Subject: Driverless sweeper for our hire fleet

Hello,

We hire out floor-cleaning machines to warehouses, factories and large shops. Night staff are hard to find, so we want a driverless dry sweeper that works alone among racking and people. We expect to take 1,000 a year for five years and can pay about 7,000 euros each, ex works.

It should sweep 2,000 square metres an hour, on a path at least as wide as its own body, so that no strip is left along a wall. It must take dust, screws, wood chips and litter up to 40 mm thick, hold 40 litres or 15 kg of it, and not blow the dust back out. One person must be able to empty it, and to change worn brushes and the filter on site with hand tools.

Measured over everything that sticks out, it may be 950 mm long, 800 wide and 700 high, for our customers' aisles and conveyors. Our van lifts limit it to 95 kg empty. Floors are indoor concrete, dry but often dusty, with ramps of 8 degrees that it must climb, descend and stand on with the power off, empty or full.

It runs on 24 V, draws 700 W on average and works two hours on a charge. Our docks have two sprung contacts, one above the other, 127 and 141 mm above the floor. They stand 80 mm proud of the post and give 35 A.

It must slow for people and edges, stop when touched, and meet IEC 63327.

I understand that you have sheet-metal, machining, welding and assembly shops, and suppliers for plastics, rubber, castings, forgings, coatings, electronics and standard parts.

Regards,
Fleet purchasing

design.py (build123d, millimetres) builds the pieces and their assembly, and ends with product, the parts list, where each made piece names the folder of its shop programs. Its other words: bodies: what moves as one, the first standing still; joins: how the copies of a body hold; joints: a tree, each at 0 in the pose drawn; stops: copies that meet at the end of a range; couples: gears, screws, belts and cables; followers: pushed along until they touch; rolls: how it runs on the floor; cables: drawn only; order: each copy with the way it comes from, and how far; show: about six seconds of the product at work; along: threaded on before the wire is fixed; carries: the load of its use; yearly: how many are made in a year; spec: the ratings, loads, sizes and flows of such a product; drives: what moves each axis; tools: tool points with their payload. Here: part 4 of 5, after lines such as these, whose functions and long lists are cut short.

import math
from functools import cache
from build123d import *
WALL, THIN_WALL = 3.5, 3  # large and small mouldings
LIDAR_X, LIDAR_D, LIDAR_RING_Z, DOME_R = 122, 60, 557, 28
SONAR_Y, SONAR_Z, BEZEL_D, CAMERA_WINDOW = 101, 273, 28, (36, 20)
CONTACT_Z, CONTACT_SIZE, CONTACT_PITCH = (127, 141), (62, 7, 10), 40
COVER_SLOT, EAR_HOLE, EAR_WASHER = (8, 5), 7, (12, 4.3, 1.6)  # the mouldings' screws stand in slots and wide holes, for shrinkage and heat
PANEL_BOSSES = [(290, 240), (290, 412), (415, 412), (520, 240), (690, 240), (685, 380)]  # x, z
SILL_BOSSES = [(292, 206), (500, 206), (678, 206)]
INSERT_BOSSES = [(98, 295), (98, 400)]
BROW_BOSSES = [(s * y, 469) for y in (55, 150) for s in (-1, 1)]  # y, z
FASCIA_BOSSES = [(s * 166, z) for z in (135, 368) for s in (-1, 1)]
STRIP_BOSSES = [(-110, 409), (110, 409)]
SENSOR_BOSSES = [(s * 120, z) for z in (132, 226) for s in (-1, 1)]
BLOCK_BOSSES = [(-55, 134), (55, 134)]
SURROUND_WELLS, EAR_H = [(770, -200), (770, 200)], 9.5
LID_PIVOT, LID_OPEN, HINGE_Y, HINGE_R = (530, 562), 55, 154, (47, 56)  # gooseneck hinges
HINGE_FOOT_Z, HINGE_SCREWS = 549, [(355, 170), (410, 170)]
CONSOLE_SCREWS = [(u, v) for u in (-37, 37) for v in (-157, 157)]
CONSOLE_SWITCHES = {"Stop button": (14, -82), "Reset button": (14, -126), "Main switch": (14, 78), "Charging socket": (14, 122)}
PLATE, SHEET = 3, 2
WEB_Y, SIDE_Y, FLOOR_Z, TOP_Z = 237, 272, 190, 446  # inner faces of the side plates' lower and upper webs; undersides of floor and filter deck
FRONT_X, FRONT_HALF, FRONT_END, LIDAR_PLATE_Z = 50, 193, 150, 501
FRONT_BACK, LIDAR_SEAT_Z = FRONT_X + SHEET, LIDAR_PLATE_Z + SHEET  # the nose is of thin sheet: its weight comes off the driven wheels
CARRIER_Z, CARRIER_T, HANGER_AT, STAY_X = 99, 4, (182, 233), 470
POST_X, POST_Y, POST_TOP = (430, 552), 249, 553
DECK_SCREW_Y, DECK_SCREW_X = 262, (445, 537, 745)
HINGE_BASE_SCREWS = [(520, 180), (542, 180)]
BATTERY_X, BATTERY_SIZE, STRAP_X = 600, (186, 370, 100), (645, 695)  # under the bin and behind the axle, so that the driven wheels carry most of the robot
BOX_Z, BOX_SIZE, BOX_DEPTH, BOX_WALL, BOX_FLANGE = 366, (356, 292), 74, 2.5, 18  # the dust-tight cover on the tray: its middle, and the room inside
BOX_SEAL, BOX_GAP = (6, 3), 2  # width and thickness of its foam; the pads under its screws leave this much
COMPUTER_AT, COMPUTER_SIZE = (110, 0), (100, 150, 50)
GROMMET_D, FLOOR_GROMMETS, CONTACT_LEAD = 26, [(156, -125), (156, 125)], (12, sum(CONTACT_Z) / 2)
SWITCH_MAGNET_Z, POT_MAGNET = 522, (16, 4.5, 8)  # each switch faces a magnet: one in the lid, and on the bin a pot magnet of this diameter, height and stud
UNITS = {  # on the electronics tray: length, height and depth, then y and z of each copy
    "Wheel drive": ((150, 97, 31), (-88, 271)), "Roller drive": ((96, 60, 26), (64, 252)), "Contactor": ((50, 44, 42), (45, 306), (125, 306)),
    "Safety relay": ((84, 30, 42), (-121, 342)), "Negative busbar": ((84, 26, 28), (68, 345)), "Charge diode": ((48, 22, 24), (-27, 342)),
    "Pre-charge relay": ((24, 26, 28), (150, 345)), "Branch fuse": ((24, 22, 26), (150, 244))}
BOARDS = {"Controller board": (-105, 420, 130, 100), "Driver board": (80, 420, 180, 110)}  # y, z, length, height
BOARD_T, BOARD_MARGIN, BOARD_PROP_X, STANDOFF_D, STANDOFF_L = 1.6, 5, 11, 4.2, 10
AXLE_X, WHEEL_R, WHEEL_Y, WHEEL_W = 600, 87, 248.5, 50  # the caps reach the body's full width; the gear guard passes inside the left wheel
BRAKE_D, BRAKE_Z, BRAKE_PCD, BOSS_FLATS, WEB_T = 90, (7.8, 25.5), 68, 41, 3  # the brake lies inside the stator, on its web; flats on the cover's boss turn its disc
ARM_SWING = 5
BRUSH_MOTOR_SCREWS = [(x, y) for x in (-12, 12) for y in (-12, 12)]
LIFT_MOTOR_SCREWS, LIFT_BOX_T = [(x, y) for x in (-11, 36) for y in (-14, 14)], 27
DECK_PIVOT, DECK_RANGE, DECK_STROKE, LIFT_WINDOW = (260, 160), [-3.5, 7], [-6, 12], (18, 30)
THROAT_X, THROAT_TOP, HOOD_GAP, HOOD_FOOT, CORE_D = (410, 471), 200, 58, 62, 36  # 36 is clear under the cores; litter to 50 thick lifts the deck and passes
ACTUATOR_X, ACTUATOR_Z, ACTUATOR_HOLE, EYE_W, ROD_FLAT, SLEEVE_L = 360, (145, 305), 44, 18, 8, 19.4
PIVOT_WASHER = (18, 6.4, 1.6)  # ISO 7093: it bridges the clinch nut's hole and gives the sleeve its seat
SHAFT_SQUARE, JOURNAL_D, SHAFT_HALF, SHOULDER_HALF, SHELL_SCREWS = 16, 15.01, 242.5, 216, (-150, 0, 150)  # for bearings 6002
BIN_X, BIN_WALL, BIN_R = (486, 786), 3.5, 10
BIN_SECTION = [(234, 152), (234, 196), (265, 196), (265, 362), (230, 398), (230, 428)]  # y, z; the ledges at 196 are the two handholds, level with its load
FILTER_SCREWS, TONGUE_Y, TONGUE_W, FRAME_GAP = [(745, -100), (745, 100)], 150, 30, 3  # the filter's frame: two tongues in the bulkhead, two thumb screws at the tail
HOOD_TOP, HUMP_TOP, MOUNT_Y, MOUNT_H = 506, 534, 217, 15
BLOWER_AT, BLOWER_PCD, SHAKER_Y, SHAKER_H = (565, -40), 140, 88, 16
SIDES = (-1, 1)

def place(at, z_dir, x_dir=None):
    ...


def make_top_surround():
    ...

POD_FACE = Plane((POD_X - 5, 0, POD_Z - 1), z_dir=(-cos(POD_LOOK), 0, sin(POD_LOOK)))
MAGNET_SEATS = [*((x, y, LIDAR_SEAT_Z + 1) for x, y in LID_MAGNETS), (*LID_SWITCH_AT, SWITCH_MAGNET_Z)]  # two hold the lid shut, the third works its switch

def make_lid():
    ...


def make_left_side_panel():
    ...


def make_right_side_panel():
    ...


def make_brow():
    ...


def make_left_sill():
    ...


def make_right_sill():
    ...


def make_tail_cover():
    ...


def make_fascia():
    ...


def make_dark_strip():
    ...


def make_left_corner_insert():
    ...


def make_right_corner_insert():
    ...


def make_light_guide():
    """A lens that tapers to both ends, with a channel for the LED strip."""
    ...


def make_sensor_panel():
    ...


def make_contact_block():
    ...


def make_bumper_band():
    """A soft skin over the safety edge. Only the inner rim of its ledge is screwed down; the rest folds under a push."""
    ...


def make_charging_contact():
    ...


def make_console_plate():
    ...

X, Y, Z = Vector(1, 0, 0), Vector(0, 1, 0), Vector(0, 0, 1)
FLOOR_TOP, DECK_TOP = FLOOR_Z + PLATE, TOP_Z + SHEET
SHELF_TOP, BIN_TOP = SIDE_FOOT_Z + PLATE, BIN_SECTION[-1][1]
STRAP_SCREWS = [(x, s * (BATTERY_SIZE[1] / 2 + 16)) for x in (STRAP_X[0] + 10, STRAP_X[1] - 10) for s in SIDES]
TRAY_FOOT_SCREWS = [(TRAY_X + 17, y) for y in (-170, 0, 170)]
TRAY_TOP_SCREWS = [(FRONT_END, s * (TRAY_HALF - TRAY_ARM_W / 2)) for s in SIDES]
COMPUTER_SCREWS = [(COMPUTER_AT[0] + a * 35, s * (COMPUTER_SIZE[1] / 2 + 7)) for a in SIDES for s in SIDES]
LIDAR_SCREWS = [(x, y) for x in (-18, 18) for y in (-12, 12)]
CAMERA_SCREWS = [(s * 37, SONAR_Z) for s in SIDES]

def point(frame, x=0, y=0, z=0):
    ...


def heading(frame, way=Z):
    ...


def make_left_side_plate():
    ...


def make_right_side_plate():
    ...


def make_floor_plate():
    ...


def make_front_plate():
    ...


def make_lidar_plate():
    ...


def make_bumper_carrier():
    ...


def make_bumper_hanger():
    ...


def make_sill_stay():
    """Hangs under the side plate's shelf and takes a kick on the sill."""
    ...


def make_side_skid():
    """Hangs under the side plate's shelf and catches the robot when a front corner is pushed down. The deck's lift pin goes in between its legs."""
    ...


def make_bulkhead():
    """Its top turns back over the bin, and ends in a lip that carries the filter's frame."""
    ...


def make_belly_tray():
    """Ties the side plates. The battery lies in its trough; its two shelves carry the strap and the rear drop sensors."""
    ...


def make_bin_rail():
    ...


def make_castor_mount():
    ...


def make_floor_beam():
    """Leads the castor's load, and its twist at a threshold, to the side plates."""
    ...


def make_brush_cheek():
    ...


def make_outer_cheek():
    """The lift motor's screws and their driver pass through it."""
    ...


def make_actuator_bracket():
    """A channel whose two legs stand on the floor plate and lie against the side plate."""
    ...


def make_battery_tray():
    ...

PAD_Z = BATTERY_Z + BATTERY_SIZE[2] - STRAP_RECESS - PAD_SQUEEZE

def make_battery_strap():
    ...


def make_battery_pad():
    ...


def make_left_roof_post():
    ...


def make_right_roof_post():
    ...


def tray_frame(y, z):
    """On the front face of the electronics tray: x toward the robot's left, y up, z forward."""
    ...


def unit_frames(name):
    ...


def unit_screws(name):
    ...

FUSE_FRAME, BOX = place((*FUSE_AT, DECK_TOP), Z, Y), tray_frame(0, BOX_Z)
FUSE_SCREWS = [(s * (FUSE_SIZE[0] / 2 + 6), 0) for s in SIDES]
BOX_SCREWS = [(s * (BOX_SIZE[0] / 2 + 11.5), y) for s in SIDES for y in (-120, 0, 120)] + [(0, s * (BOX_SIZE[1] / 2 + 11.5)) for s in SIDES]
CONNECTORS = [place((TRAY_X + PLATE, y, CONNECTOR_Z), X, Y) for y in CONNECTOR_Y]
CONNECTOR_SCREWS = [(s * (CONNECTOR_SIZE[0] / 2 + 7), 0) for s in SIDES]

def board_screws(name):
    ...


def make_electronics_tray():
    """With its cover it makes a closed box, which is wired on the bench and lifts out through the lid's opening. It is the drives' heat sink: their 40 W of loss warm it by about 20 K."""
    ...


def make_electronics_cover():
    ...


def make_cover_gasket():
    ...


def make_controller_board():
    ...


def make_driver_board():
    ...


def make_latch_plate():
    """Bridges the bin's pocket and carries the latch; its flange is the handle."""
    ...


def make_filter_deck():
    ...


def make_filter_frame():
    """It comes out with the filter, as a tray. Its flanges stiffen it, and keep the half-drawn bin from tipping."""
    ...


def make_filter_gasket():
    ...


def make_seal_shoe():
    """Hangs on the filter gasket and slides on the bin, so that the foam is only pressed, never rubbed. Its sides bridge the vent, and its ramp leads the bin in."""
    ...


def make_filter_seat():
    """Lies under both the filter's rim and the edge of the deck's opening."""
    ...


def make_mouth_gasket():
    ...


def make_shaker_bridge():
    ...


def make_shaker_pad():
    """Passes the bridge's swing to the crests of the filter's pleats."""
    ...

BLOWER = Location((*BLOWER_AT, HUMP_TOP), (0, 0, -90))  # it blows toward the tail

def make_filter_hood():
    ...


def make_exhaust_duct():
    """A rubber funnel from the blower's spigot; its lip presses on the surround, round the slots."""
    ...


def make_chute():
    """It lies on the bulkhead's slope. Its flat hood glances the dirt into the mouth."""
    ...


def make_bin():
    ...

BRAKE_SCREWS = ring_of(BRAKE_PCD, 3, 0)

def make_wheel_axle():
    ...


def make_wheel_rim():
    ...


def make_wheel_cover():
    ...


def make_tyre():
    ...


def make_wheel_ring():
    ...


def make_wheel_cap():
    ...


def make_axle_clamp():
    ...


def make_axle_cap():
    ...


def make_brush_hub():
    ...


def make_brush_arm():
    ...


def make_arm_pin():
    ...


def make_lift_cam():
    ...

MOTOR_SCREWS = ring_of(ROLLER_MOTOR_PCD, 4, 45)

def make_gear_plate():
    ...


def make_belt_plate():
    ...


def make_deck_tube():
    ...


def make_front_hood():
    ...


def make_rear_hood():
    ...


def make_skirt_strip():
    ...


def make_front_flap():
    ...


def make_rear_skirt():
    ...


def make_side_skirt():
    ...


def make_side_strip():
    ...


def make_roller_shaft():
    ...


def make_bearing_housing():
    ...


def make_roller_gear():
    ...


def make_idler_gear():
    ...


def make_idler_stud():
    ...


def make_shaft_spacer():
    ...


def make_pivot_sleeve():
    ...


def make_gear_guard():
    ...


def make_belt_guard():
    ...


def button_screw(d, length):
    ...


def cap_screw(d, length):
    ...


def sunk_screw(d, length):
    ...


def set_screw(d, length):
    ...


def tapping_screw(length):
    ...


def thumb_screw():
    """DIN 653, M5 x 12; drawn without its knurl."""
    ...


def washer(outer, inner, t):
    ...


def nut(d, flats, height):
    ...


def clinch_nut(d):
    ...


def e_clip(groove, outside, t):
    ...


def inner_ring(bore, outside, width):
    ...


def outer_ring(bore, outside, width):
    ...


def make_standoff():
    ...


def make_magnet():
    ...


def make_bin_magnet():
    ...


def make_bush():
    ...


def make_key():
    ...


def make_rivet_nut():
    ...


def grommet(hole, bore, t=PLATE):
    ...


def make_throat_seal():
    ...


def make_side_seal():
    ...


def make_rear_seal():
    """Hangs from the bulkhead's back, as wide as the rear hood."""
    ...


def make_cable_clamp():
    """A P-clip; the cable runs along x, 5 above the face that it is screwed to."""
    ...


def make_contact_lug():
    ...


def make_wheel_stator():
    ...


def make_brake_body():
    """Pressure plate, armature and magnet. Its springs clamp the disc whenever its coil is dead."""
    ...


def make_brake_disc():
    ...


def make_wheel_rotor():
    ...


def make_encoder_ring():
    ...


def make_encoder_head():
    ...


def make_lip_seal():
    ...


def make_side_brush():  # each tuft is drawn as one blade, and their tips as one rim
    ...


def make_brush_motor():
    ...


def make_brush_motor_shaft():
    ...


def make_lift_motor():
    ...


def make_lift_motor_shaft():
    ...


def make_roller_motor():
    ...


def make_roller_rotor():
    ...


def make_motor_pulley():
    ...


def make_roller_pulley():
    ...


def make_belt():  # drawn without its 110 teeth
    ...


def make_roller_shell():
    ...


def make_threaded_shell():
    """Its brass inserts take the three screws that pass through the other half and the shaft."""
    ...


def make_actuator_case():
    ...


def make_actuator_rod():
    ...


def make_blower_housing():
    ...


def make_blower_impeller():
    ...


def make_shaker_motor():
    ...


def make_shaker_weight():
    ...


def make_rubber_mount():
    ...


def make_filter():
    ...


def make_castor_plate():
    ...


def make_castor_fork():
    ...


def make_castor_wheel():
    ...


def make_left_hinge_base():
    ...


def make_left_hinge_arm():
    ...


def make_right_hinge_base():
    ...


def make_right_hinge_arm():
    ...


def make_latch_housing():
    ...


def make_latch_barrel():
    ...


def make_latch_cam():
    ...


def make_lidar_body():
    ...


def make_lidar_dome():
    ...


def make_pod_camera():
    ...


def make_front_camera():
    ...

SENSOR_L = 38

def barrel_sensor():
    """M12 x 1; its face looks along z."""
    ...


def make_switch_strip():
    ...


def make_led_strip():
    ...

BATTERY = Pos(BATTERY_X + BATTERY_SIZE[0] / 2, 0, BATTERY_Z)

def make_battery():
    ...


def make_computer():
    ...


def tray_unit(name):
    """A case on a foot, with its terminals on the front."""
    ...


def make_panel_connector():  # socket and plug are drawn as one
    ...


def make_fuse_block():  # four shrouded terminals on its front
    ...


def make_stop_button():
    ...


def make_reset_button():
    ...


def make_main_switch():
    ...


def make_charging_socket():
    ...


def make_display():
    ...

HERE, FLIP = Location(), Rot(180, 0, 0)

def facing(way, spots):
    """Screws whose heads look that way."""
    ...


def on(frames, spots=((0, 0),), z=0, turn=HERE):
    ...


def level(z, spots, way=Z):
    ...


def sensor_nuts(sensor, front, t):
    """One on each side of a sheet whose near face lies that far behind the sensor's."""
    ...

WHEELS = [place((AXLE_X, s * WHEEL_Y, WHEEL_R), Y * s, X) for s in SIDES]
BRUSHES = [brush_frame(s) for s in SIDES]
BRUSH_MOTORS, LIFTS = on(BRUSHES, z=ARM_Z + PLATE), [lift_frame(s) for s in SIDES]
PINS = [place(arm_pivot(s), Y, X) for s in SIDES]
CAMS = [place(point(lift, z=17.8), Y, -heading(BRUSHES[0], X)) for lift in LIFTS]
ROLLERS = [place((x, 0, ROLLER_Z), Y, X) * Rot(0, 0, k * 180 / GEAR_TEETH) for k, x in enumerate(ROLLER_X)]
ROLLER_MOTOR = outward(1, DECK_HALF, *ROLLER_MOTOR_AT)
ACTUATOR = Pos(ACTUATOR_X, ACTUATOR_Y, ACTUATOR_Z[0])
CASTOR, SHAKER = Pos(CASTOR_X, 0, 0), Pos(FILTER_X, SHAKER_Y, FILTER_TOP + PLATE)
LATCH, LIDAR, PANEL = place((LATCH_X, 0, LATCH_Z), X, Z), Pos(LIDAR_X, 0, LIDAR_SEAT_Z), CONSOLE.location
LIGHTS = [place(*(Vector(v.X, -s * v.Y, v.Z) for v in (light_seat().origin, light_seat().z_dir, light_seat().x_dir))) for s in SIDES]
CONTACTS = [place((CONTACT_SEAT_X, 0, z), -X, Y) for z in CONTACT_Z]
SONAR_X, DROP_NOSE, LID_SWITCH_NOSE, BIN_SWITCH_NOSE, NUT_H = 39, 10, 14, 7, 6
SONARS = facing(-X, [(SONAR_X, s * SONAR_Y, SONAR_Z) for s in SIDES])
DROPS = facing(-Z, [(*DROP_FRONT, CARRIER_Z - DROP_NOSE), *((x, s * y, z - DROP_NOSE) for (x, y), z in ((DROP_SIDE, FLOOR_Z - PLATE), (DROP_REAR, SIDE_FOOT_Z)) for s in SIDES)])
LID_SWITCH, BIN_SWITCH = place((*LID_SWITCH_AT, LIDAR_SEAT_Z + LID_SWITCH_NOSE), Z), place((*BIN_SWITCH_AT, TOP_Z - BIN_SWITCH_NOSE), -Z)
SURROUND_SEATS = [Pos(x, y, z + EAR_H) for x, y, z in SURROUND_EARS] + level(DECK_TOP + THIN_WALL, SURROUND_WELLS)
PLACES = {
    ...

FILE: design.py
    **{f"{cover} screw": facing(X, [(FRONT_BACK, y, z) for y, z in spots])
       for cover, spots in (("Brow", BROW_BOSSES), ("Fascia", FASCIA_BOSSES), ("Strip", STRIP_BOSSES), ("Sensor panel", SENSOR_BOSSES), ("Block", BLOCK_BOSSES))},
    **{f"{cover} screw": [place((x, s * y, z), Y * -s) for s in SIDES for x, z in spots]
       for cover, y, spots in (("Insert", FRONT_HALF, INSERT_BOSSES), ("Sill", SIDE_Y, SILL_BOSSES), ("Side panel", SIDE_Y, PANEL_BOSSES))},
    "Light guide": LIGHTS, "LED strip": LIGHTS, "Charging contact": CONTACTS, "Contact screw": on(CONTACTS, [(s * CONTACT_PITCH / 2, 0) for s in SIDES], -2.5, FLIP),
    "Contact lug": on(CONTACTS, turn=FLIP), "Lug screw": on(CONTACTS, z=-1, turn=FLIP),
    "Surround washer": SURROUND_SEATS, "Surround screw": on(SURROUND_SEATS[:4], z=EAR_WASHER[2]), "Surround rear screw": on(SURROUND_SEATS[4:], z=EAR_WASHER[2]),
    "Hinge screw": level(POST_TOP + 3, [(x, s * y) for s in SIDES for x, y in HINGE_BASE_SCREWS]),
    "Lid screw": level(HINGE_FOOT_Z - 3, [(x, s * y) for s in SIDES for x, y in HINGE_SCREWS], -Z), "Lid magnet": facing(Z, MAGNET_SEATS),
    "Console plate": [PANEL], "Display": on([PANEL], z=SHEET), "Console screw": on([PANEL], CONSOLE_SCREWS, SHEET), "Console nut": on([PANEL], CONSOLE_SCREWS, -WALL, FLIP),
    **{name: on([PANEL], [spot], SHEET) for name, spot in CONSOLE_SWITCHES.items()},
    "Switch nut": on([PANEL], CONSOLE_SWITCHES.values(), 0, FLIP),
    # sensors and electrics
    "Lidar body": [LIDAR], "Lidar dome": [Pos(LIDAR_X, 0, LIDAR_RING_Z)], "Lidar screw": on([LIDAR], LIDAR_SCREWS, -SHEET, FLIP),
    "Pod camera": [POD_FACE.location], "Front camera": [place((FRONT_BACK, 0, SONAR_Z), -X, Y)],
    "Camera screw": facing(X, [(FRONT_BACK + 3, y, z) for y, z in CAMERA_SCREWS]),
    "Ultrasonic sensor": SONARS, "Drop sensor": DROPS, "Cover switch": [LID_SWITCH, BIN_SWITCH],
    "Sensor nut": [at for sensor, front, t in (*((s, FRONT_X - SONAR_X, SHEET) for s in SONARS), *zip(DROPS, [DROP_NOSE] * 5, (CARRIER_T, *[PLATE] * 4)),
                                                 (LID_SWITCH, LID_SWITCH_NOSE, SHEET), (BIN_SWITCH, BIN_SWITCH_NOSE, SHEET)) for at in sensor_nuts(sensor, front, t)],
    "Battery": [BATTERY], "Battery pad": [Pos(sum(STRAP_X) / 2, 0, PAD_Z)], "Strap screw": level(SHELF_TOP + SHEET, STRAP_SCREWS),
    "Computer": [Pos(*COMPUTER_AT, FLOOR_TOP)], "Computer screw": level(FLOOR_TOP + 2, COMPUTER_SCREWS),
    **{name: unit_frames(name) for name in UNITS}, "Unit screw": [at for name in UNITS for at in on(unit_frames(name), unit_screws(name), 3)],
    "Panel connector": CONNECTORS, "Connector screw": on(CONNECTORS, CONNECTOR_SCREWS, 3),
    "Electronics cover": [BOX], "Cover gasket": [BOX], "Box screw": on([BOX], BOX_SCREWS, BOX_GAP + BOX_WALL),
    **{name: on([tray_frame(*BOARDS[name][:2])], z=STANDOFF_L - PLATE) for name in BOARDS},
    **{part: [at for name in BOARDS for at in on([tray_frame(*BOARDS[name][:2])], board_screws(name), z)] for part, z in (("Standoff", -PLATE), ("Board screw", STANDOFF_L - PLATE + BOARD_T))},
    "Fuse block": [FUSE_FRAME], "Fuse block screw": on([FUSE_FRAME], FUSE_SCREWS, 3),
    "Tray foot screw": level(FLOOR_TOP + PLATE, TRAY_FOOT_SCREWS), "Tray top screw": level(LIDAR_SEAT_Z + PLATE, TRAY_TOP_SCREWS),
}


def behind(screw, grip, part=slice(None)):
    """Clinch nuts on the far side of all that those screws pass through."""
    return on(PLACES[screw][part], z=-grip, turn=FLIP)


PLACES |= {
    "Strap nut": behind("Strap screw", SHEET + PLATE), "Floor nut": behind("Tray foot screw", 2 * PLATE), "Computer nut": behind("Computer screw", 2 + PLATE),
    "Side plate nut": level(TOP_Z - PLATE, [(x, s * DECK_SCREW_Y) for s in SIDES for x in DECK_SCREW_X], -Z),
    "Filter nut": behind("Filter screw", 2 * SHEET + FRAME_GAP), "Castor nut": behind("Castor screw", 3 + PLATE),
    "Lidar plate nut": behind("Surround washer", EAR_H + SHEET, slice(2)) + behind("Tray top screw", PLATE + SHEET),
    "Pivot nut": behind("Pivot washer", PLATE), "Skirt nut": behind("Skirt screw", 3 * SHEET),
    "Post nut": sorted(behind("Surround washer", EAR_H + PLATE, slice(2, 4)) + behind("Hinge screw", 3 + PLATE), key=lambda at: at.position.Y),
    "Filter deck nut": behind("Fuse block screw", 3 + SHEET) + behind("Hood screw", THIN_WALL + SHEET) + behind("Surround washer", THIN_WALL + SHEET, slice(4, 6)) + behind("Rubber mount", SHEET),
    "Tray nut": behind("Unit screw", 3 + PLATE) + behind("Connector screw", 3 + PLATE) + behind("Box screw", BOX_GAP + BOX_WALL + PLATE),
}


def placed(name, piece):
    return [at * piece for at in PLACES[name]]


if __name__ == "__main__":
    assembly = Compound(children=[
        HERE * make_floor_plate(),  # Floor plate-1
        HERE * make_left_side_plate(),  # Left side plate-1
        HERE * make_right_side_plate(),  # Right side plate-1
        HERE * make_front_plate(),  # Front plate-1
        HERE * make_lidar_plate(),  # Lidar plate-1
        HERE * make_bumper_carrier(),  # Bumper carrier-1
        *placed("Bumper hanger", make_bumper_hanger()),  # Bumper hanger
        HERE * make_bulkhead(),  # Bulkhead-1
        HERE * make_belly_tray(),  # Belly tray-1
        *placed("Bin rail", make_bin_rail()),  # Bin rail
        HERE * make_castor_mount(),  # Castor mount-1
        *placed("Floor beam", make_floor_beam()),  # Floor beam
        *placed("Brush cheek", make_brush_cheek()),  # Brush cheek
        *placed("Outer cheek", make_outer_cheek()),  # Outer cheek
        HERE * make_actuator_bracket(),  # Actuator bracket-1
        HERE * make_battery_tray(),  # Battery tray-1
        *placed("Sill stay", make_sill_stay()),  # Sill stay
        *placed("Side skid", make_side_skid()),  # Side skid
        *placed("Grommet", grommet(GROMMET_D, 20)),  # Grommet
        *placed("Nose grommet", grommet(GROMMET_D, 20, SHEET)),  # Nose grommet
        *placed("Actuator grommet", grommet(ACTUATOR_HOLE, 19)),  # Actuator grommet
        *placed("Cable clamp", make_cable_clamp()),  # Cable clamp
        *placed("Cable clamp screw", button_screw(3, 6)),  # Cable clamp screw
        *placed("Floor nut", clinch_nut(5)),  # Floor nut
        *placed("Strap nut", clinch_nut(5)),  # Strap nut
        *placed("Computer nut", clinch_nut(4)),  # Computer nut
        *placed("Side plate nut", clinch_nut(5)),  # Side plate nut
        *placed("Filter nut", clinch_nut(5)),  # Filter nut
        *placed("Castor nut", clinch_nut(6)),  # Castor nut
        *placed("Lidar plate nut", clinch_nut(4)),  # Lidar plate nut
        *placed("Post nut", clinch_nut(4)),  # Post nut
        *placed("Filter deck nut", clinch_nut(4)),  # Filter deck nut
        *placed("Tray nut", clinch_nut(4)),  # Tray nut
        *placed("Castor plate", make_castor_plate()),  # Castor plate
        *placed("Castor fork", make_castor_fork()),  # Castor fork
        *placed("Castor wheel", make_castor_wheel()),  # Castor wheel
        *placed("Castor screw", button_screw(6, 10)),  # Castor screw
        *placed("Wheel axle", make_wheel_axle()),  # Wheel axle
        *placed("Wheel stator", make_wheel_stator()),  # Wheel stator
        *placed("Encoder head", make_encoder_head()),  # Encoder head
        *placed("Encoder ring", make_encoder_ring()),  # Encoder ring
        *placed("Brake body", make_brake_body()),  # Brake body
        *placed("Brake disc", make_brake_disc()),  # Brake disc
        *placed("Brake screw", button_screw(3, 8)),  # Brake screw
        *placed("Wheel rim", make_wheel_rim()),  # Wheel rim
        *placed("Wheel rotor", make_wheel_rotor()),  # Wheel rotor
        *placed("Wheel cover", make_wheel_cover()),  # Wheel cover
        *placed("Lip seal", make_lip_seal()),  # Lip seal
        *placed("Tyre", make_tyre()),  # Tyre
        *placed("Wheel ring", make_wheel_ring()),  # Wheel ring
        *placed("Wheel cap", make_wheel_cap()),  # Wheel cap
        *placed("Axle clamp", make_axle_clamp()),  # Axle clamp
        *placed("Axle cap", make_axle_cap()),  # Axle cap
        *placed("Wheel bearing inner", inner_ring(17, 35, 10)),  # Wheel bearing inner
        *placed("Wheel bearing outer", outer_ring(17, 35, 10)),  # Wheel bearing outer
        *placed("Wheel cover screw", sunk_screw(3, 12)),  # Wheel cover screw
        *placed("Clamp bolt", button_screw(8, 16)),  # Clamp bolt
        *placed("Axle cap screw", cap_screw(6, 20)),  # Axle cap screw
        *placed("Side brush", make_side_brush()),  # Side brush
        *placed("Brush arm", make_brush_arm()),  # Brush arm
        *placed("Brush hub", make_brush_hub()),  # Brush hub
        *placed("Brush motor", make_brush_motor()),  # Brush motor
        *placed("Brush motor shaft", make_brush_motor_shaft()),  # Brush motor shaft
        *placed("Arm pin", make_arm_pin()),  # Arm pin
        *placed("Arm bush", make_bush()),  # Arm bush
        *placed("Lift motor", make_lift_motor()),  # Lift motor
        *placed("Lift motor shaft", make_lift_motor_shaft()),  # Lift motor shaft
        *placed("Lift cam", make_lift_cam()),  # Lift cam
        *placed("Brush screw", thumb_screw()),  # Brush screw
        *placed("Hub set screw", set_screw(5, 6)),  # Hub set screw
        *placed("Brush motor screw", button_screw(4, 10)),  # Brush motor screw
        *placed("Arm clip", e_clip(8, 16, 1)),  # Arm clip
        *placed("Lift motor screw", button_screw(3, 8)),  # Lift motor screw
        *placed("Cam set screw", set_screw(4, 8)),  # Cam set screw
        *placed("Gear plate", make_gear_plate()),  # Gear plate
        *placed("Belt plate", make_belt_plate()),  # Belt plate
        HERE * make_front_hood(),  # Front hood-1
        HERE * make_rear_hood(),  # Rear hood-1
        *placed("Deck tube", make_deck_tube()),  # Deck tube
        *placed("Front flap", make_front_flap()),  # Front flap
        *placed("Rear skirt", make_rear_skirt()),  # Rear skirt
        *placed("Side skirt", make_side_skirt()),  # Side skirt
        *placed("Side strip", make_side_strip()),  # Side strip
        *placed("Side skirt screw", button_screw(3, 8)),  # Side skirt screw
        HERE * make_throat_seal(),  # Throat seal-1
        *placed("Side seal", make_side_seal()),  # Side seal
        HERE * make_rear_seal(),  # Rear seal-1
        *placed("Skirt strip", make_skirt_strip()),  # Skirt strip
        *placed("Roller shaft", make_roller_shaft()),  # Roller shaft
        *placed("Roller shell", make_roller_shell()),  # Roller shell
        *placed("Threaded shell", make_threaded_shell()),  # Threaded shell
        *placed("Bearing housing", make_bearing_housing()),  # Bearing housing
        *placed("Key", make_key()),  # Key
        *placed("Roller gear", make_roller_gear()),  # Roller gear
        *placed("Roller pulley", make_roller_pulley()),  # Roller pulley
        *placed("Shaft spacer", make_shaft_spacer()),  # Shaft spacer
        *placed("Idler stud", make_idler_stud()),  # Idler stud
        *placed("Idler gear", make_idler_gear()),  # Idler gear
        *placed("Roller motor", make_roller_motor()),  # Roller motor
        *placed("Roller rotor", make_roller_rotor()),  # Roller rotor
        *placed("Motor pulley", make_motor_pulley()),  # Motor pulley
        *placed("Belt", make_belt()),  # Belt
        *placed("Gear guard", make_gear_guard()),  # Gear guard
        *placed("Belt guard", make_belt_guard()),  # Belt guard
        *placed("Actuator case", make_actuator_case()),  # Actuator case
        *placed("Actuator rod", make_actuator_rod()),  # Actuator rod

        *placed("Pivot washer", washer(*PIVOT_WASHER)),  # Pivot washer
        *placed("Pivot sleeve", make_pivot_sleeve()),  # Pivot sleeve
        *placed("Deck bush", make_bush()),  # Deck bush
        *placed("Roller bearing inner", inner_ring(15, 32, 9)),  # Roller bearing inner
        *placed("Roller bearing outer", outer_ring(15, 32, 9)),  # Roller bearing outer
        *placed("Idler bearing inner", inner_ring(8, 19, 6)),  # Idler bearing inner
        *placed("Idler bearing outer", outer_ring(8, 19, 6)),  # Idler bearing outer
        *placed("Skirt screw", button_screw(4, 8)),  # Skirt screw
        *placed("Skirt nut", clinch_nut(4)),  # Skirt nut
        *placed("Shell screw", cap_screw(5, 30)),  # Shell screw
        *placed("Housing screw", button_screw(3, 8)),  # Housing screw
        *placed("Roller clip", e_clip(12, 23, 1.3)),  # Roller clip
        *placed("Idler screw", button_screw(4, 8)),  # Idler screw
        *placed("Idler clip", e_clip(6, 12, 0.7)),  # Idler clip
        *placed("Roller motor screw", button_screw(4, 10)),  # Roller motor screw
        *placed("Pulley set screw", set_screw(3, 6)),  # Pulley set screw
        *placed("Guard screw", button_screw(3, 6)),  # Guard screw
        *placed("Pivot screw", button_screw(6, 30)),  # Pivot screw
        *placed("Pivot nut", clinch_nut(6)),  # Pivot nut
        *placed("Chute", make_chute()),  # Chute
        *placed("Mouth gasket", make_mouth_gasket()),  # Mouth gasket
        HERE * make_filter_deck(),  # Filter deck-1
        HERE * make_left_roof_post(),  # Left roof post-1
        HERE * make_right_roof_post(),  # Right roof post-1
        *placed("Filter", make_filter()),  # Filter
        HERE * make_filter_frame(),  # Filter frame-1
        *placed("Filter seat", make_filter_seat()),  # Filter seat
        *placed("Filter gasket", make_filter_gasket()),  # Filter gasket
        *placed("Seal shoe", make_seal_shoe()),  # Seal shoe
        *placed("Frame spacer", washer(10, 5.3, FRAME_GAP)),  # Frame spacer
        HERE * make_filter_hood(),  # Filter hood-1
        *placed("Rubber mount", make_rubber_mount()),  # Rubber mount
        HERE * make_shaker_bridge(),  # Shaker bridge-1
        *placed("Shaker pad", make_shaker_pad()),  # Shaker pad
        *placed("Shaker motor", make_shaker_motor()),  # Shaker motor
        *placed("Shaker weight", make_shaker_weight()),  # Shaker weight
        *placed("Blower housing", make_blower_housing()),  # Blower housing
        *placed("Blower impeller", make_blower_impeller()),  # Blower impeller
        HERE * make_exhaust_duct(),  # Exhaust duct-1
        HERE * make_bin(),  # Bin-1
        *placed("Rivet nut", make_rivet_nut()),  # Rivet nut
        *placed("Bin magnet", make_bin_magnet()),  # Bin magnet
        HERE * make_tail_cover(),  # Tail cover-1
        HERE * make_latch_plate(),  # Latch plate-1
        *placed("Latch housing", make_latch_housing()),  # Latch housing
        *placed("Latch barrel", make_latch_barrel()),  # Latch barrel
        *placed("Latch cam", make_latch_cam()),  # Latch cam
        *placed("Latch nut", nut(19, 22, 4)),  # Latch nut
        *placed("Hood grommet", grommet(6, 3)),  # Hood grommet
        *placed("Latch plate screw", button_screw(5, 16)),  # Latch plate screw
        *placed("Chute screw", tapping_screw(13)),  # Chute screw
        *placed("Deck screw", button_screw(5, 10)),  # Deck screw
        *placed("Filter screw", thumb_screw()),  # Filter screw
        *placed("Hood screw", button_screw(4, 8)),  # Hood screw
        *placed("Bridge screw", button_screw(4, 8)),  # Bridge screw
        *placed("Shaker screw", button_screw(3, 8)),  # Shaker screw
        *placed("Blower screw", tapping_screw(13)),  # Blower screw
        *placed("Tail screw", button_screw(5, 12)),  # Tail screw
        *placed("Latch screw", button_screw(5, 8)),  # Latch screw
        HERE * make_switch_strip(),  # Switch strip-1
        HERE * make_bumper_band(),  # Bumper band-1
        HERE * make_sensor_panel(),  # Sensor panel-1
        HERE * make_contact_block(),  # Contact block-1
        *placed("Charging contact", make_charging_contact()),  # Charging contact
        HERE * make_fascia(),  # Fascia-1
        HERE * make_dark_strip(),  # Dark strip-1
        HERE * make_left_corner_insert(),  # Left corner insert-1
        HERE * make_right_corner_insert(),  # Right corner insert-1
        *placed("Light guide", make_light_guide()),  # Light guide
        *placed("LED strip", make_led_strip()),  # LED strip
        HERE * make_brow(),  # Brow-1
        HERE * make_left_sill(),  # Left sill-1
        HERE * make_right_sill(),  # Right sill-1
        HERE * make_left_side_panel(),  # Left side panel-1
        HERE * make_right_side_panel(),  # Right side panel-1
        HERE * make_top_surround(),  # Top surround-1
        HERE * make_lid(),  # Lid-1
        HERE * make_left_hinge_base(),  # Left hinge base-1
        HERE * make_left_hinge_arm(),  # Left hinge arm-1
        HERE * make_right_hinge_base(),  # Right hinge base-1
        HERE * make_right_hinge_arm(),  # Right hinge arm-1
        *placed("Console plate", make_console_plate()),  # Console plate
        *placed("Display", make_display()),  # Display
        *placed("Stop button", make_stop_button()),  # Stop button
        *placed("Main switch", make_main_switch()),  # Main switch
        *placed("Reset button", make_reset_button()),  # Reset button
        *placed("Charging socket", make_charging_socket()),  # Charging socket
        *placed("Switch nut", nut(22, 26, 4)),  # Switch nut
        *placed("Bumper screw", button_screw(4, 8)),  # Bumper screw
        *placed("Brow screw", tapping_screw(32)),  # Brow screw
        *placed("Block screw", tapping_screw(32)),  # Block screw
        *placed("Insert screw", tapping_screw(32)),  # Insert screw
        *placed("Fascia screw", tapping_screw(13)),  # Fascia screw
        *placed("Strip screw", tapping_screw(13)),  # Strip screw
        *placed("Sensor panel screw", tapping_screw(13)),  # Sensor panel screw
        *placed("Sill screw", tapping_screw(13)),  # Sill screw
        *placed("Side panel screw", tapping_screw(13)),  # Side panel screw
        *placed("Lid screw", tapping_screw(13)),  # Lid screw
        *placed("Surround rear screw", button_screw(4, 10)),  # Surround rear screw
        *placed("Contact lug", make_contact_lug()),  # Contact lug
        *placed("Lug screw", button_screw(4, 6)),  # Lug screw
        *placed("Contact screw", button_screw(3, 8)),  # Contact screw
        *placed("Surround screw", button_screw(4, 16)),  # Surround screw
        *placed("Surround washer", washer(*EAR_WASHER)),  # Surround washer
        *placed("Hinge screw", button_screw(4, 8)),  # Hinge screw
        *placed("Lid magnet", make_magnet()),  # Lid magnet
        *placed("Console screw", button_screw(4, 10)),  # Console screw
        *placed("Console nut", nut(4, 7, 3.2)),  # Console nut
        *placed("Lidar body", make_lidar_body()),  # Lidar body
        *placed("Lidar dome", make_lidar_dome()),  # Lidar dome
        *placed("Pod camera", make_pod_camera()),  # Pod camera
        *placed("Front camera", make_front_camera()),  # Front camera
        *placed("Ultrasonic sensor", barrel_sensor()),  # Ultrasonic sensor
        *placed("Drop sensor", barrel_sensor()),  # Drop sensor
        *placed("Cover switch", barrel_sensor()),  # Cover switch
        *placed("Battery", make_battery()),  # Battery
        *placed("Battery pad", make_battery_pad()),  # Battery pad
        HERE * make_battery_strap(),  # Battery strap-1
        *placed("Computer", make_computer()),  # Computer
        HERE * make_electronics_tray(),  # Electronics tray-1
        *placed("Controller board", make_controller_board()),  # Controller board
        *placed("Driver board", make_driver_board()),  # Driver board
        *placed("Wheel drive", tray_unit("Wheel drive")),  # Wheel drive
        *placed("Roller drive", tray_unit("Roller drive")),  # Roller drive
        *placed("Contactor", tray_unit("Contactor")),  # Contactor
        *placed("Safety relay", tray_unit("Safety relay")),  # Safety relay
        *placed("Negative busbar", tray_unit("Negative busbar")),  # Negative busbar
        *placed("Charge diode", tray_unit("Charge diode")),  # Charge diode
        *placed("Pre-charge relay", tray_unit("Pre-charge relay")),  # Pre-charge relay
        *placed("Branch fuse", tray_unit("Branch fuse")),  # Branch fuse
        *placed("Panel connector", make_panel_connector()),  # Panel connector
        *placed("Connector screw", button_screw(4, 8)),  # Connector screw
        *placed("Electronics cover", make_electronics_cover()),  # Electronics cover
        *placed("Cover gasket", make_cover_gasket()),  # Cover gasket
        *placed("Box screw", button_screw(4, 10)),  # Box screw
        *placed("Fuse block", make_fuse_block()),  # Fuse block
        *placed("Fuse block screw", button_screw(4, 8)),  # Fuse block screw
        *placed("Lidar screw", button_screw(3, 8)),  # Lidar screw
        *placed("Camera screw", button_screw(3, 6)),  # Camera screw
        *placed("Sensor nut", nut(12, 18, NUT_H)),  # Sensor nut
        *placed("Strap screw", button_screw(5, 8)),  # Strap screw
        *placed("Computer screw", button_screw(4, 8)),  # Computer screw
        *placed("Unit screw", button_screw(4, 8)),  # Unit screw
        *placed("Standoff", make_standoff()),  # Standoff
        *placed("Board screw", button_screw(3, 6)),  # Board screw
        *placed("Tray foot screw", button_screw(5, 8)),  # Tray foot screw
        *placed("Tray top screw", button_screw(4, 8)),  # Tray top screw
    ])


# ---------------------------------------------------------------- the product
STANDARD = {
    "CLINCH M4": ["Computer nut", "Lidar plate nut", "Post nut", "Filter deck nut", "Tray nut", "Skirt nut"],
    "CLINCH M5": ["Floor nut", "Strap nut", "Side plate nut", "Filter nut"],
    "CLINCH M6": ["Castor nut", "Pivot nut"],
    "DIN6799 12": ["Roller clip"],
    "DIN6799 6": ["Idler clip"],
    "DIN6799 8": ["Arm clip"],
    "ISO10642 M3x12": ["Wheel cover screw"],
    "ISO4026 M3x6": ["Pulley set screw"],
    "ISO4026 M4x8": ["Cam set screw"],
    "ISO4026 M5x6": ["Hub set screw"],
    "ISO4032 M4": ["Console nut"],
    "ISO4035 M12x1": ["Sensor nut"],
    "ISO4762 M5x30": ["Shell screw"],
    "ISO4762 M6x20": ["Axle cap screw"],
    "ISO7380 M3x6": ["Cable clamp screw", "Guard screw", "Camera screw", "Board screw"],
    "ISO7380 M3x8": ["Housing screw", "Shaker screw", "Contact screw", "Lidar screw", "Brake screw", "Lift motor screw", "Side skirt screw"],
    "ISO7380 M4x10": ["Brush motor screw", "Roller motor screw", "Console screw", "Box screw", "Surround rear screw"],
    "ISO7380 M4x16": ["Surround screw"],
    "ISO7380 M4x6": ["Lug screw"],
    "ISO7380 M4x8": ["Skirt screw", "Idler screw", "Connector screw", "Hood screw", "Bridge screw", "Bumper screw", "Hinge screw", "Fuse block screw", "Computer screw", "Unit screw", "Tray top screw"],
    "ISO7380 M5x10": ["Deck screw"],
    "ISO7380 M5x12": ["Tail screw"],
    "ISO7380 M5x16": ["Latch plate screw"],
    "ISO7380 M5x8": ["Latch screw", "Strap screw", "Tray foot screw"],
    "ISO7380 M6x10": ["Castor screw"],
    "ISO7380 M6x30": ["Pivot screw"],
    "ISO7380 M8x16": ["Clamp bolt"],
    "MAGNET 12x4": ["Lid magnet"],
    "STANDOFF M3x10": ["Standoff"],
    "TAPPING 4.2x13": ["Blower screw", "Fascia screw", "Strip screw", "Sensor panel screw", "Sill screw", "Side panel screw", "Lid screw", "Chute screw"],
    "TAPPING 4.2x32": ["Brow screw", "Block screw", "Insert screw"],
}
FRAME_PAINT, BLACK, FLANK, TEAL = "#26262a paint", "#18181a plastic", "#85838b paint", "#50e0d8 plastic"
MADE = [  # material, finish, pieces
    ("mild steel S235", FRAME_PAINT, ["Floor plate", "Left side plate", "Right side plate", "Front plate", "Lidar plate", "Bumper carrier", "Bumper hanger", "Bulkhead", "Belly tray",
                                      "Bin rail", "Castor mount", "Brush cheek", "Actuator bracket", "Battery tray", "Gear plate", "Belt plate", "Front hood", "Rear hood", "Skirt strip", "Sill stay", "Side skid", "Latch plate",
                                      "Outer cheek", "Deck tube", "Side strip"]),
    ("mild steel S235", "zinc steel", ["Brush arm", "Axle cap", "Filter deck", "Filter frame", "Shaker bridge", "Left roof post", "Right roof post", "Battery strap"]),
    ("stainless steel 303", "stainless steel", ["Arm pin", "Idler stud", "Pivot sleeve"]),
    ("steel C45", "blackened steel", ["Wheel axle", "Roller shaft"]),
    ("case-hardening steel 16MnCr5", "blackened steel", ["Roller gear", "Idler gear"]),
    ("aluminium 6061-T6", "aluminium", ["Wheel rim", "Wheel cover", "Axle clamp", "Brush hub", "Bearing housing", "Shaft spacer"]),
    ("aluminium 5052-H32", "aluminium", ["Electronics tray"]),
    ("aluminium 5052-H32", FRAME_PAINT, ["Console plate"]),
    ("brass C360", "nickel", ["Charging contact"]),
    ("acetal (POM)", "white plastic", ["Lift cam"]),
    ("PP", "#605f67 plastic", ["Top surround"]),
    ("ABS", FLANK, ["Brow", "Left side panel", "Right side panel", "Tail cover"]),
    ("ABS", "#a0a2a6 paint", ["Fascia"]),
    ("ABS", BLACK, ["Left corner insert", "Right corner insert", "Left sill", "Right sill", "Dark strip", "Sensor panel"]),
    ("PC V0", BLACK, ["Contact block"]),
    ("ABS", BLACK, ["Chute", "Filter hood", "Gear guard", "Belt guard", "Seal shoe"]),
    ("ABS", "#464a50 plastic", ["Wheel cap"]),
    ("ABS V0", BLACK, ["Electronics cover"]),
    ("PC-ABS", "#0a0a0c plastic", ["Lid"]),
    ("PC", TEAL, ["Light guide", "Wheel ring"]),
    ("TPU", "#38363c plastic", ["Bumper band"]),
    ("HDPE", "#303034 plastic", ["Bin"]),
    ("rubber NBR", "black rubber", ["Tyre", "Front flap", "Rear skirt", "Side skirt", "Exhaust duct", "Shaker pad"]),
    ("foam", "black foam", ["Filter seat", "Filter gasket", "Mouth gasket", "Battery pad", "Cover gasket"]),
    ("FR4", "green plastic", ["Controller board", "Driver board"]),
    ("mild steel S235", FRAME_PAINT, ["Floor beam"]),
]
HINGE, LATCH_UNIT, CASTOR_UNIT = "concealed gooseneck torque hinge 3.5 N m", "quarter-turn latch 19 mm with detent", "swivel castor 75 mm, 80 kg"
HUB_MOTOR, ENCODER = "frameless hub motor 24 V 150 W with Hall sensors", "magnetic ring encoder 5 V, 4096 counts"
BRAKE, THUMB_SCREW = "spring-applied brake 24 V 10 W, 8 N m", "knurled thumb screw DIN 653 M5 x 12, with a locking patch"
BRUSH_UNIT, LIFT_UNIT = "planetary gear motor 24 V 40 W, 25:1", "worm gear motor 24 V 5 W with end switches"
ROLLER_UNIT, RAM = "brushless motor 24 V 200 W with Hall sensors", "screw actuator 24 V 12 W, 500 N, self-locking, with adjustable end switches"
FAN, VIBRATOR, SCANNER = "centrifugal fan with brushless motor 24 V 120 W", "vibration motor 24 V 12 W", "3D lidar 12 V 7 W"
BOUGHT = {  # name: what is bought, material, finish, grams
    "Grommet": ("open grommet 26 x 20", "rubber", "black rubber", 3), "Hood grommet": ("open grommet 6 x 3", "rubber", "black rubber", 1),
    "Nose grommet": ("open grommet 26 x 20, for 2 mm sheet", "rubber", "black rubber", 3), "Actuator grommet": ("open grommet 44 x 19", "rubber", "black rubber", 12),
    "Brush screw": (THUMB_SCREW, "steel", "zinc steel", 12), "Filter screw": (THUMB_SCREW, "steel", "zinc steel", 12),
    "Frame spacer": ("spacer 5.3 x 10 x 3", "aluminium", "aluminium", 0.5), "Surround washer": ("thick washer DIN 7349, 4.3 x 12 x 1.6", "steel", "zinc steel", 1.2),
    "Throat seal": ("self-adhesive lip seal strip 12 x 32, cut to length", "rubber EPDM", "black rubber", 45),
    "Side seal": ("self-adhesive lip seal strip 12 x 32, cut to 75", "rubber EPDM", "black rubber", 7),
    "Rear seal": ("self-adhesive flat lip seal strip 30 x 2, cut to length", "rubber EPDM", "black rubber", 32),
    "Pivot washer": ("large washer ISO 7093, 6.4 x 18 x 1.6, 300 HV", "steel", "zinc steel", 2.8),
    "Cable clamp": ("P-clip cable clamp 6 mm", "PA6", BLACK, 1), "Contact lug": ("right-angle ring terminal M4, 6 mm2", "copper", "tin", 3),
    "Castor plate": (CASTOR_UNIT, "steel", "zinc steel", 210), "Castor fork": (CASTOR_UNIT, "steel", "zinc steel", 160), "Castor wheel": (CASTOR_UNIT, "PA6", "#404044 plastic", 110),
    "Wheel stator": (HUB_MOTOR, "steel", "copper", 1150), "Wheel rotor": (HUB_MOTOR, "steel", "steel", 400),
    "Brake body": (BRAKE, "steel", "zinc steel", 500), "Brake disc": (BRAKE, "steel", "blackened steel", 50),
    "Encoder head": (ENCODER, "FR4", "green plastic", 5), "Encoder ring": (ENCODER, "steel", "blackened steel", 14),
    **{f"{name} bearing {ring}": (f"BEARING {size} 2RS", "steel", "steel", grams)
       for name, size, rings in (("Wheel", 6003, (15, 24)), ("Roller", 6002, (12, 18)), ("Idler", 698, (3, 4))) for ring, grams in zip(("inner", "outer"), rings)},
    "Lip seal": ("lip seal 17 x 28 x 5", "rubber NBR", "black rubber", 3),
    "Side brush": ("side brush 340 mm, nylon tufts", "PA6", "#9c9a98 plastic", 420),
    "Brush motor": (BRUSH_UNIT, "steel", "blackened steel", 760), "Brush motor shaft": (BRUSH_UNIT, "steel", "steel", 35),
    "Lift motor": (LIFT_UNIT, "steel", "zinc steel", 180), "Lift motor shaft": (LIFT_UNIT, "steel", "steel", 17),
    "Arm bush": ("flanged plain bush 10 x 12 x 4", "acetal (POM)", "#c8c060 plastic", 1), "Deck bush": ("flanged plain bush 10 x 12 x 4", "acetal (POM)", "#c8c060 plastic", 1),
    "Roller shell": ("roller brush half shell 108 x 422, for a 16 square", "PP", "#3a3a3e plastic", 320),
    "Threaded shell": ("roller brush half shell 108 x 422, for a 16 square, with M5 inserts", "PP", "#3a3a3e plastic", 330),
    "Key": ("DIN 6885 key A 5 x 5 x 10", "steel", "steel", 2),
    "Roller pulley": ("GT3 3 mm pulley, 64 teeth, keyed 15 bore", "aluminium", "aluminium", 60), "Motor pulley": ("GT3 3 mm pulley, 16 teeth, 8 bore", "aluminium", "aluminium", 9),
    "Belt": ("toothed belt 330-3MGT-9", "rubber CR", "black rubber", 9),
    "Roller motor": (ROLLER_UNIT, "steel", "blackened steel", 1100), "Roller rotor": (ROLLER_UNIT, "steel", "steel", 400),
    "Actuator case": (RAM, "aluminium", "aluminium", 480), "Actuator rod": (RAM, "steel", "stainless steel", 110),
    "Filter": ("pleated panel filter 400 x 200 x 50", "PP", "white plastic", 650),
    "Rubber mount": ("bobbin mount 15 x 15, M4", "rubber", "black rubber", 8),
    "Shaker motor": (VIBRATOR, "steel", "zinc steel", 120), "Shaker weight": (VIBRATOR, "steel", "brass", 28),
    "Blower housing": (FAN, "PA6-GF30", BLACK, 430), "Blower impeller": (FAN, "PA6-GF30", "white plastic", 70),
    "Rivet nut": ("blind rivet nut M5", "steel", "zinc steel", 2), "Bin magnet": ("pot magnet 16 x 4.5 with an M5 stud and a locking patch", "steel", "nickel", 8),
    "Latch housing": (LATCH_UNIT, "zinc", "chrome", 30), "Latch barrel": (LATCH_UNIT, "zinc", "chrome", 19),
    "Latch cam": ("latch cam 40 mm, 8 square", "steel", "zinc steel", 15), "Latch nut": ("latch nut M19 x 1", "steel", "zinc steel", 4),
    "Switch strip": ("hollow safety edge 26 x 13, 24 V, 8.2 kOhm", "rubber EPDM", "black rubber", 180),
    "LED strip": ("LED strip 24 V 1 W, teal", "FR4", "white plastic", 3),
    **{f"{hand} hinge {part}": (f"{HINGE}, {hand.lower()}", "steel", "zinc steel", grams) for hand in ("Left", "Right") for part, grams in (("base", 80), ("arm", 85))},
    "Display": ("touch display 4.3 inch, 12 V 2 W", "glass", "#101014 plastic", 110),
    "Stop button": ("emergency stop button 22 mm, two channels, 24 V 3 A", "PA6", "#c0281e plastic", 45),
    "Reset button": ("reset push button 22 mm, 24 V 3 A", "PA6", "#2058b0 plastic", 25),
    "Main switch": ("latching main switch 22 mm, 24 V 5 A", "stainless steel", "stainless steel", 35),
    "Charging socket": ("charging socket 22 mm, 30 V 40 A, with cap", "PA6", BLACK, 35), "Switch nut": ("panel nut M22 x 1", "brass", "nickel", 6),
    "Lidar body": (SCANNER, "aluminium", "#4a4c52 paint", 235), "Lidar dome": (SCANNER, "PC", "#585a62 plastic", 30),
    "Pod camera": ("USB dome camera 5 V 1 W", "PC", "#14161c plastic", 15), "Front camera": ("USB depth camera 5 V 2 W, view 87 x 58 degrees", "aluminium", "#14161c paint", 75),
    "Ultrasonic sensor": ("ultrasonic sensor M12, 24 V", "brass", "nickel", 22), "Drop sensor": ("infrared distance sensor M12, 24 V", "brass", "nickel", 22),
    "Cover switch": ("magnetic proximity switch M12, 24 V, 2.5 mT", "brass", "nickel", 22),
    "Battery": ("lithium battery pack 24 V 67 Ah with protection, thermistor and an 80 A fuse", "ABS", "#24406c plastic", 14000),
    "Computer": ("fanless navigation computer 24 V 25 W", "aluminium", "#303238 paint", 900),
    "Wheel drive": ("dual servo drive 24 V, 2 x 30 A peak, CAN, with brake outputs and a safe forward stop input", "aluminium", "#303238 paint", 430), "Roller drive": ("brushless motor drive 24 V 25 A", "aluminium", "#303238 paint", 180),
    "Contactor": ("DC contactor 24 V 80 A with mirror contact", "PA6", BLACK, 190), "Pre-charge relay": ("pre-charge relay 24 V with a 10 Ohm resistor", "PA6", BLACK, 40),
    "Safety relay": ("safety controller 24 V for a two-channel stop, a safety edge, a reset and contactor feedback", "PA6", "#e0c020 plastic", 160),
    "Fuse block": ("covered fuse block 32 V with fuses of 60, 50 and 5 A", "PA6", BLACK, 130), "Branch fuse": ("fuse holder 32 V with a 20 A fuse", "PA6", BLACK, 25),
    "Negative busbar": ("covered busbar 100 A, seven ways", "PA6", BLACK, 90), "Charge diode": ("two ideal diodes 40 V 60 A with a common output and a charger-present signal", "aluminium", "#303238 paint", 70),
    "Panel connector": ("sealed and keyed modular connector, contacts to 70 A", "PA6", BLACK, 60),
}


def thread(male, d, pitch, start, end):
    return {"male": male, "d": d, "pitch": pitch, "from": list(start), "to": list(end)}


def tapped(d, pitch, spots, depth):
    return [thread(False, d, pitch, (x, y, 0), (x, y, depth)) for x, y in spots]


THREADS = {
    "Brush motor": tapped(4, 0.7, BRUSH_MOTOR_SCREWS, 10), "Roller motor": tapped(4, 0.7, MOTOR_SCREWS, -10), "Lidar body": tapped(3, 0.5, LIDAR_SCREWS, 7),
    "Motor pulley": [thread(False, 3, 0.5, (10, 0, 6.8), (4, 0, 6.8))], "Rivet nut": [thread(False, 5, 0.8, (0, 0, 1), (0, 0, -11))],
    "Rubber mount": [thread(True, 4, 0.7, (0, 0, 0), (0, 0, -6)), thread(False, 4, 0.7, (0, 0, MOUNT_H), (0, 0, MOUNT_H - 6))],
    "Latch housing": [thread(True, 19, 1, (0, 0, 0), (0, 0, -19))], "Latch nut": tapped(19, 1, [(0, 0)], 4), "Latch barrel": [thread(False, 5, 0.8, (0, 0, -23.1), (0, 0, -14))],
    "Switch nut": tapped(22, 1, [(0, 0)], 4), "Lift motor": tapped(3, 0.5, LIFT_MOTOR_SCREWS, -7), "Actuator rod": [thread(False, 6, 1, (0, -ROD_FLAT, 0), (0, 9, 0))],
    "Brake body": [thread(False, 3, 0.5, (x, y, BRAKE_Z[1]), (x, y, BRAKE_Z[1] - 7)) for x, y in BRAKE_SCREWS],
    "Threaded shell": [thread(False, 5, 0.8, (0, SHAFT_SQUARE / 2, z), (0, CORE_D / 2, z)) for z in SHELL_SCREWS],
    **dict.fromkeys(("Brush screw", "Filter screw"), [thread(True, 5, 0.8, (0, 0, 0), (0, 0, -12))]), "Bin magnet": [thread(True, 5, 0.8, (0, 0, 0), (0, 0, -POT_MAGNET[2]))],
    **dict.fromkeys(CONSOLE_SWITCHES, [thread(True, 22, 1, (0, 0, 0), (0, 0, -18))]),
    **dict.fromkeys(("Ultrasonic sensor", "Drop sensor", "Cover switch"), [thread(True, 12, 1, (0, 0, 0), (0, 0, -SENSOR_L))]),
}
PIECES = {name: {"folder": name.lower().replace(" ", "_"), "material": material, "finish": finish} for material, finish, names in MADE for name in names}
PIECES |= {name: {"bought": size} for size, names in STANDARD.items() for name in names}
PIECES |= {name: dict(zip(("bought", "material", "finish", "grams"), row)) | ({"threads": THREADS[name]} if name in THREADS else {}) for name, row in BOUGHT.items()}


def every(*names):
    return [f"{name}-{k + 1}" for name in names for k in range(len(PLACES.get(name, [HERE])))]


def share(k, *names, of=2):
    """The k-th share of each piece's copies: those of the left or right side, or of the front or rear roller."""
    return [copy for copies in map(every, names) for copy in copies[k * len(copies) // of:(k + 1) * len(copies) // of]]


def where(copy):
    name, _, number = copy.rpartition("-")
    return PLACES.get(name, [HERE])[int(number) - 1]


def joined(how, pieces, seats):
    """Each copy of the pieces to its seat; the copies are spread evenly over the seats."""
    pieces, seats = (every(v) if isinstance(v, str) else v for v in (pieces, seats))
    return [[piece, seats[k * len(seats) // len(pieces)], how] for k, piece in enumerate(pieces)]


HANDS = list(enumerate(("left", "right")))
SIDE_PLATES, DECK_PLATES = every("Left side plate", "Right side plate"), every("Gear plate", "Belt plate")
BODIES = {
    "frame": every("Floor plate"),
    **{f"{hand} wheel": share(k, "Wheel rim", "Wheel rotor", "Wheel cover", "Wheel cover screw", "Wheel bearing outer", "Lip seal", "Encoder ring", "Brake disc", "Tyre", "Wheel ring", "Wheel cap") for k, hand in HANDS},
    "castor fork": every("Castor fork"), "castor wheel": every("Castor wheel"),
    **{f"{hand} arm": share(k, "Brush arm", "Brush motor", "Brush motor screw") for k, hand in HANDS},
    **{f"{hand} brush": share(k, "Side brush", "Brush hub", "Brush screw", "Hub set screw", "Brush motor shaft") for k, hand in HANDS},
    **{f"{hand} cam": share(k, "Lift cam", "Cam set screw", "Lift motor shaft") for k, hand in HANDS},
    "deck": every("Gear plate", "Belt plate", "Front hood", "Rear hood", "Front flap", "Rear skirt", "Side skirt", "Skirt strip", "Skirt screw", "Skirt nut", "Bearing housing", "Housing screw",
                  "Roller bearing outer", "Idler stud", "Idler screw", "Idler clip", "Idler bearing inner", "Roller motor", "Roller motor screw", "Belt", "Gear guard", "Belt guard", "Guard screw",
                  "Deck tube", "Side strip", "Side skirt screw") + [f"Pivot {part}-{k}" for part in ("washer", "sleeve", "screw", "nut") for k in (1, 2)],
    **{f"{end} roller": share(k, "Roller shaft", "Roller shell", "Threaded shell", "Shell screw", "Roller bearing inner", "Roller clip", "Roller gear") + own
       for k, (end, own) in enumerate((("front", ["Key-1", "Key-2", "Roller pulley-1"]), ("rear", ["Key-3", "Shaft spacer-1"])))},
    **{f"{end} idler": share(k, "Idler gear", "Idler bearing outer") for k, end in enumerate(("front", "rear"))},
    "roller rotor": every("Roller rotor", "Motor pulley", "Pulley set screw"),
    "actuator rod": ["Actuator rod-1", "Pivot sleeve-3", "Pivot screw-3"],
    "impeller": every("Blower impeller"), "shaker weight": every("Shaker weight"),
    "lid": every("Lid", "Left hinge arm", "Right hinge arm", "Lid screw", "Lid magnet", "Pod camera"),
    "bin": every("Bin", "Rivet nut", "Bin magnet", "Tail cover", "Tail screw", "Latch plate", "Latch plate screw", "Latch housing", "Latch nut"),
    "latch": every("Latch barrel", "Latch cam", "Latch screw"),
}
CLINCHED = [pair for nuts, sheets in {
    "Floor nut": "Floor plate", "Strap nut": "Belly tray", "Computer nut": "Floor plate", "Side plate nut": SIDE_PLATES, "Filter nut": "Filter deck", "Castor nut": "Castor mount", "Lidar plate nut": "Lidar plate",
    "Pivot nut": DECK_PLATES + every("Actuator bracket"), "Skirt nut": every("Front hood", "Rear hood"), "Post nut": every("Left roof post", "Right roof post"),
    "Filter deck nut": "Filter deck", "Tray nut": "Electronics tray", "Standoff": "Electronics tray"}.items() for pair in joined("press", nuts, sheets)]
JOINS = [  # the screws of wheels, brush units, cams, deck, castor and shaker are set with threadlocker, which isn't listed as glue
    *CLINCHED,
    *joined("weld", "Sill stay", SIDE_PLATES), *joined("weld", "Side skid", SIDE_PLATES), *joined("weld", "Battery tray", "Belly tray"),
    *joined("weld", SIDE_PLATES + every("Bulkhead", "Actuator bracket", "Front plate", "Bumper hanger", "Castor mount", "Floor beam", "Brush cheek", "Outer cheek"), "Floor plate"),
    *joined("weld", every("Lidar plate", "Bumper carrier"), "Front plate"), *joined("weld", "Bumper hanger", "Bumper carrier"),
    *joined("weld", SIDE_PLATES, "Bulkhead"), *joined("weld", SIDE_PLATES, "Belly tray"), *joined("weld", "Bin rail", SIDE_PLATES), *joined("weld", "Actuator bracket", "Left side plate"),
    *joined("weld", DECK_PLATES, "Front hood"), *joined("weld", DECK_PLATES, "Rear hood"), *joined("weld", DECK_PLATES, "Deck tube"),
    *joined("press", "Wheel stator", "Wheel axle"), *joined("press", every("Wheel bearing inner")[::2], "Wheel axle"), *joined("press", "Wheel bearing outer", "Wheel cover"),
    *joined("press", "Lip seal", every("Wheel cover")[::2]), *joined("glue", "Encoder ring", every("Wheel cover")[1::2]), *joined("glue", "Encoder head", "Wheel stator"),
    *joined("glue", "Wheel rotor", "Wheel rim"), *joined("glue", "Tyre", "Wheel rim"),
    *joined("glue", "Wheel ring", every("Wheel cover")[1::2]), *joined("glue", "Wheel cap", every("Wheel cover")[1::2]),
    *joined("press", "Arm bush", ["Outer cheek-1", *every("Brush cheek"), "Outer cheek-2"]), *joined("press", "Deck bush", SIDE_PLATES),
    *joined("snap", "Arm clip", "Arm pin"), *joined("snap", "Roller clip", "Roller shaft"), *joined("snap", "Idler clip", "Idler stud"),
    *joined("press", "Roller bearing inner", "Roller shaft"),
    *joined("glue", "Idler bearing outer", "Idler gear"), *joined("press", "Idler bearing inner", "Idler stud"),
    *joined("glue", "Mouth gasket", "Bulkhead"), *joined("glue", every("Filter gasket", "Filter seat", "Frame spacer"), "Filter frame"), *joined("glue", "Seal shoe", "Filter gasket"),
    *joined("glue", "Battery pad", "Battery strap"), *joined("glue", "Shaker pad", "Shaker bridge"), *joined("glue", "Cover gasket", "Electronics tray"), *joined("press", "Exhaust duct", "Blower housing"),
    *joined("crimp", "Rivet nut", "Bin"), *joined("glue", every("Throat seal", "Side seal"), "Floor plate"), *joined("glue", "Rear seal", "Bulkhead"), *joined("glue", "Switch strip", "Bumper carrier"),
    *joined("glue", "Light guide", every("Left corner insert", "Right corner insert")), *joined("glue", "LED strip", every("Left corner insert", "Right corner insert")),
    *joined("glue", every("Lid magnet", "Pod camera"), "Lid"), *joined("glue", "Display", "Console plate"),
]


def hinge(name, carrier, at, axis, moves=None, **more):
    return {"name": name, "type": "hinge", "on": carrier, "moves": moves or name, "at": list(at), "axis": list(axis), **more}


BIN_TRAVEL = 410
JOINTS = [
    *[hinge(f"{hand} wheel", "frame", point(WHEELS[k], z=WHEEL_W / 2), -Y) for k, hand in HANDS],
    hinge("castor swivel", "frame", point(CASTOR, z=88), Z, "castor fork"), hinge("castor wheel", "castor fork", where("Castor wheel-1").position, -Y),
    *[hinge(f"{hand} cam", "frame", CAMS[k].position, -Y, range=[-90, 90]) for k, hand in HANDS],
    *[hinge(f"{hand} arm", "frame", PINS[k].position, Y, range=[-ARM_SWING, ARM_SWING]) for k, hand in HANDS],
    *[hinge(f"{hand} brush", f"{hand} arm", BRUSH_MOTORS[k].position, heading(BRUSHES[k]) * SIDES[k]) for k, hand in HANDS],
    hinge("deck", "frame", (DECK_PIVOT[0], 0, DECK_PIVOT[1]), -Y, range=DECK_RANGE),
    {"name": "deck lift", "type": "slide", "on": "frame", "moves": "actuator rod", "at": list(point(ACTUATOR, z=60)), "axis": [0, 0, 1], "range": DECK_STROKE},
    *[hinge(f"{end} {part}", "deck", frames[k].position, -Y) for part, frames in (("roller", ROLLERS), ("idler", PLACES["Idler gear"])) for k, end in enumerate(("front", "rear"))],
    hinge("roller rotor", "deck", ROLLER_MOTOR.position, -Y),
    hinge("blower", "frame", point(BLOWER, z=35), Z, "impeller"), hinge("shaker", "frame", point(SHAKER, z=SHAKER_H), Y, "shaker weight"),
    hinge("lid", "frame", (LID_PIVOT[0], 0, LID_PIVOT[1]), Y, range=[0, LID_OPEN], holds_by=["Left hinge base-1", "Left hinge arm-1"]),
    {"name": "bin", "type": "slide", "on": "frame", "moves": "bin", "at": [sum(BIN_X) / 2, 0, BIN_SECTION[0][1]], "axis": [1, 0, 0], "range": [0, BIN_TRAVEL], "comes_out": True, "after": {"latch": 90}},
    hinge("latch", "bin", LATCH.position, -X, range=[0, 90], holds_by=["Latch housing-1", "Latch barrel-1"]),
]


def drive(joint, k, fixed, moving, rated, peak, speed, **more):
    return {"joint": joint, "by": [f"{fixed}-{k + 1}", f"{moving}-{k + 1}"], "rated": rated, "peak": peak, "speed": speed, **more}


DRIVES = [
    *[drive(f"{hand} wheel", k, "Wheel stator", "Wheel rotor", 8, 22, 790, brake=True) for k, hand in HANDS],
    *[drive(f"{hand} brush", k, "Brush motor", "Brush motor shaft", 2.5, 6, 720) for k, hand in HANDS],
    *[drive(f"{hand} cam", k, "Lift motor", "Lift motor shaft", 1, 2.5, 90) for k, hand in HANDS],
    drive("deck lift", 0, "Actuator case", "Actuator rod", 500, 650, 10), drive("front roller", 0, "Roller motor", "Roller rotor", 2.4, 6, 4500),
    drive("blower", 0, "Blower housing", "Blower impeller", 0.15, 0.3, 36000), drive("shaker", 0, "Shaker motor", "Shaker weight", 0.012, 0.04, 36000),
]


# ---------------------------------------------------------------- order of assembly
def put(copies, way=None, travel=0):
    return [{"put": copies} | ({"from": list(way), "travel": travel} if travel else {})]


def put_by(copies, *moves):
    return [{"put": copies, "path": [list(move) for move in moves]}]


def axially(copies, travel=35, way=Z):
    """Each along an axis of its own, as screws, nuts and clips go on; parallel ones in one step."""
    steps = {}
    for copy in copies:
        steps.setdefault(tuple(round(v, 5) + 0.0 for v in heading(where(copy), way)), []).append(copy)
    return [step for way, together in steps.items() for step in put(together, way, travel)]


def from_inside(copies, *moves):
    """Screws whose way in leads round a corner; the first move is along their axis."""
    return put_by(copies, heading(where(copies[0])) * moves[0], *moves[1:])


def nose_screws(name):
    low = [copy for copy in every(name) if where(copy).position.Z < FLOOR_Z]
    high = [copy for copy in every(name) if copy not in low]
    return (from_inside(low, 46 if name == "Block screw" else 27, -Z * 140) if low else []) + (from_inside(high, 145, Z * 400) if high else [])


def group(name, *steps):
    return [{"group": name, "steps": [step for some in steps for step in some]}]


def clinched(sheet):
    """A sheet piece, and then the nuts that are pressed into it."""
    return [*put([sheet]), *axially([nut for nut, seat, _ in CLINCHED if seat == sheet and not nut.startswith("Standoff")], 10)]


def put_clinched(sheet, way, travel):
    name = sheet.rpartition("-")[0].lower() + " with nuts"
    return [*group(name, clinched(sheet)), *put([f"@{name}"], way, travel)]
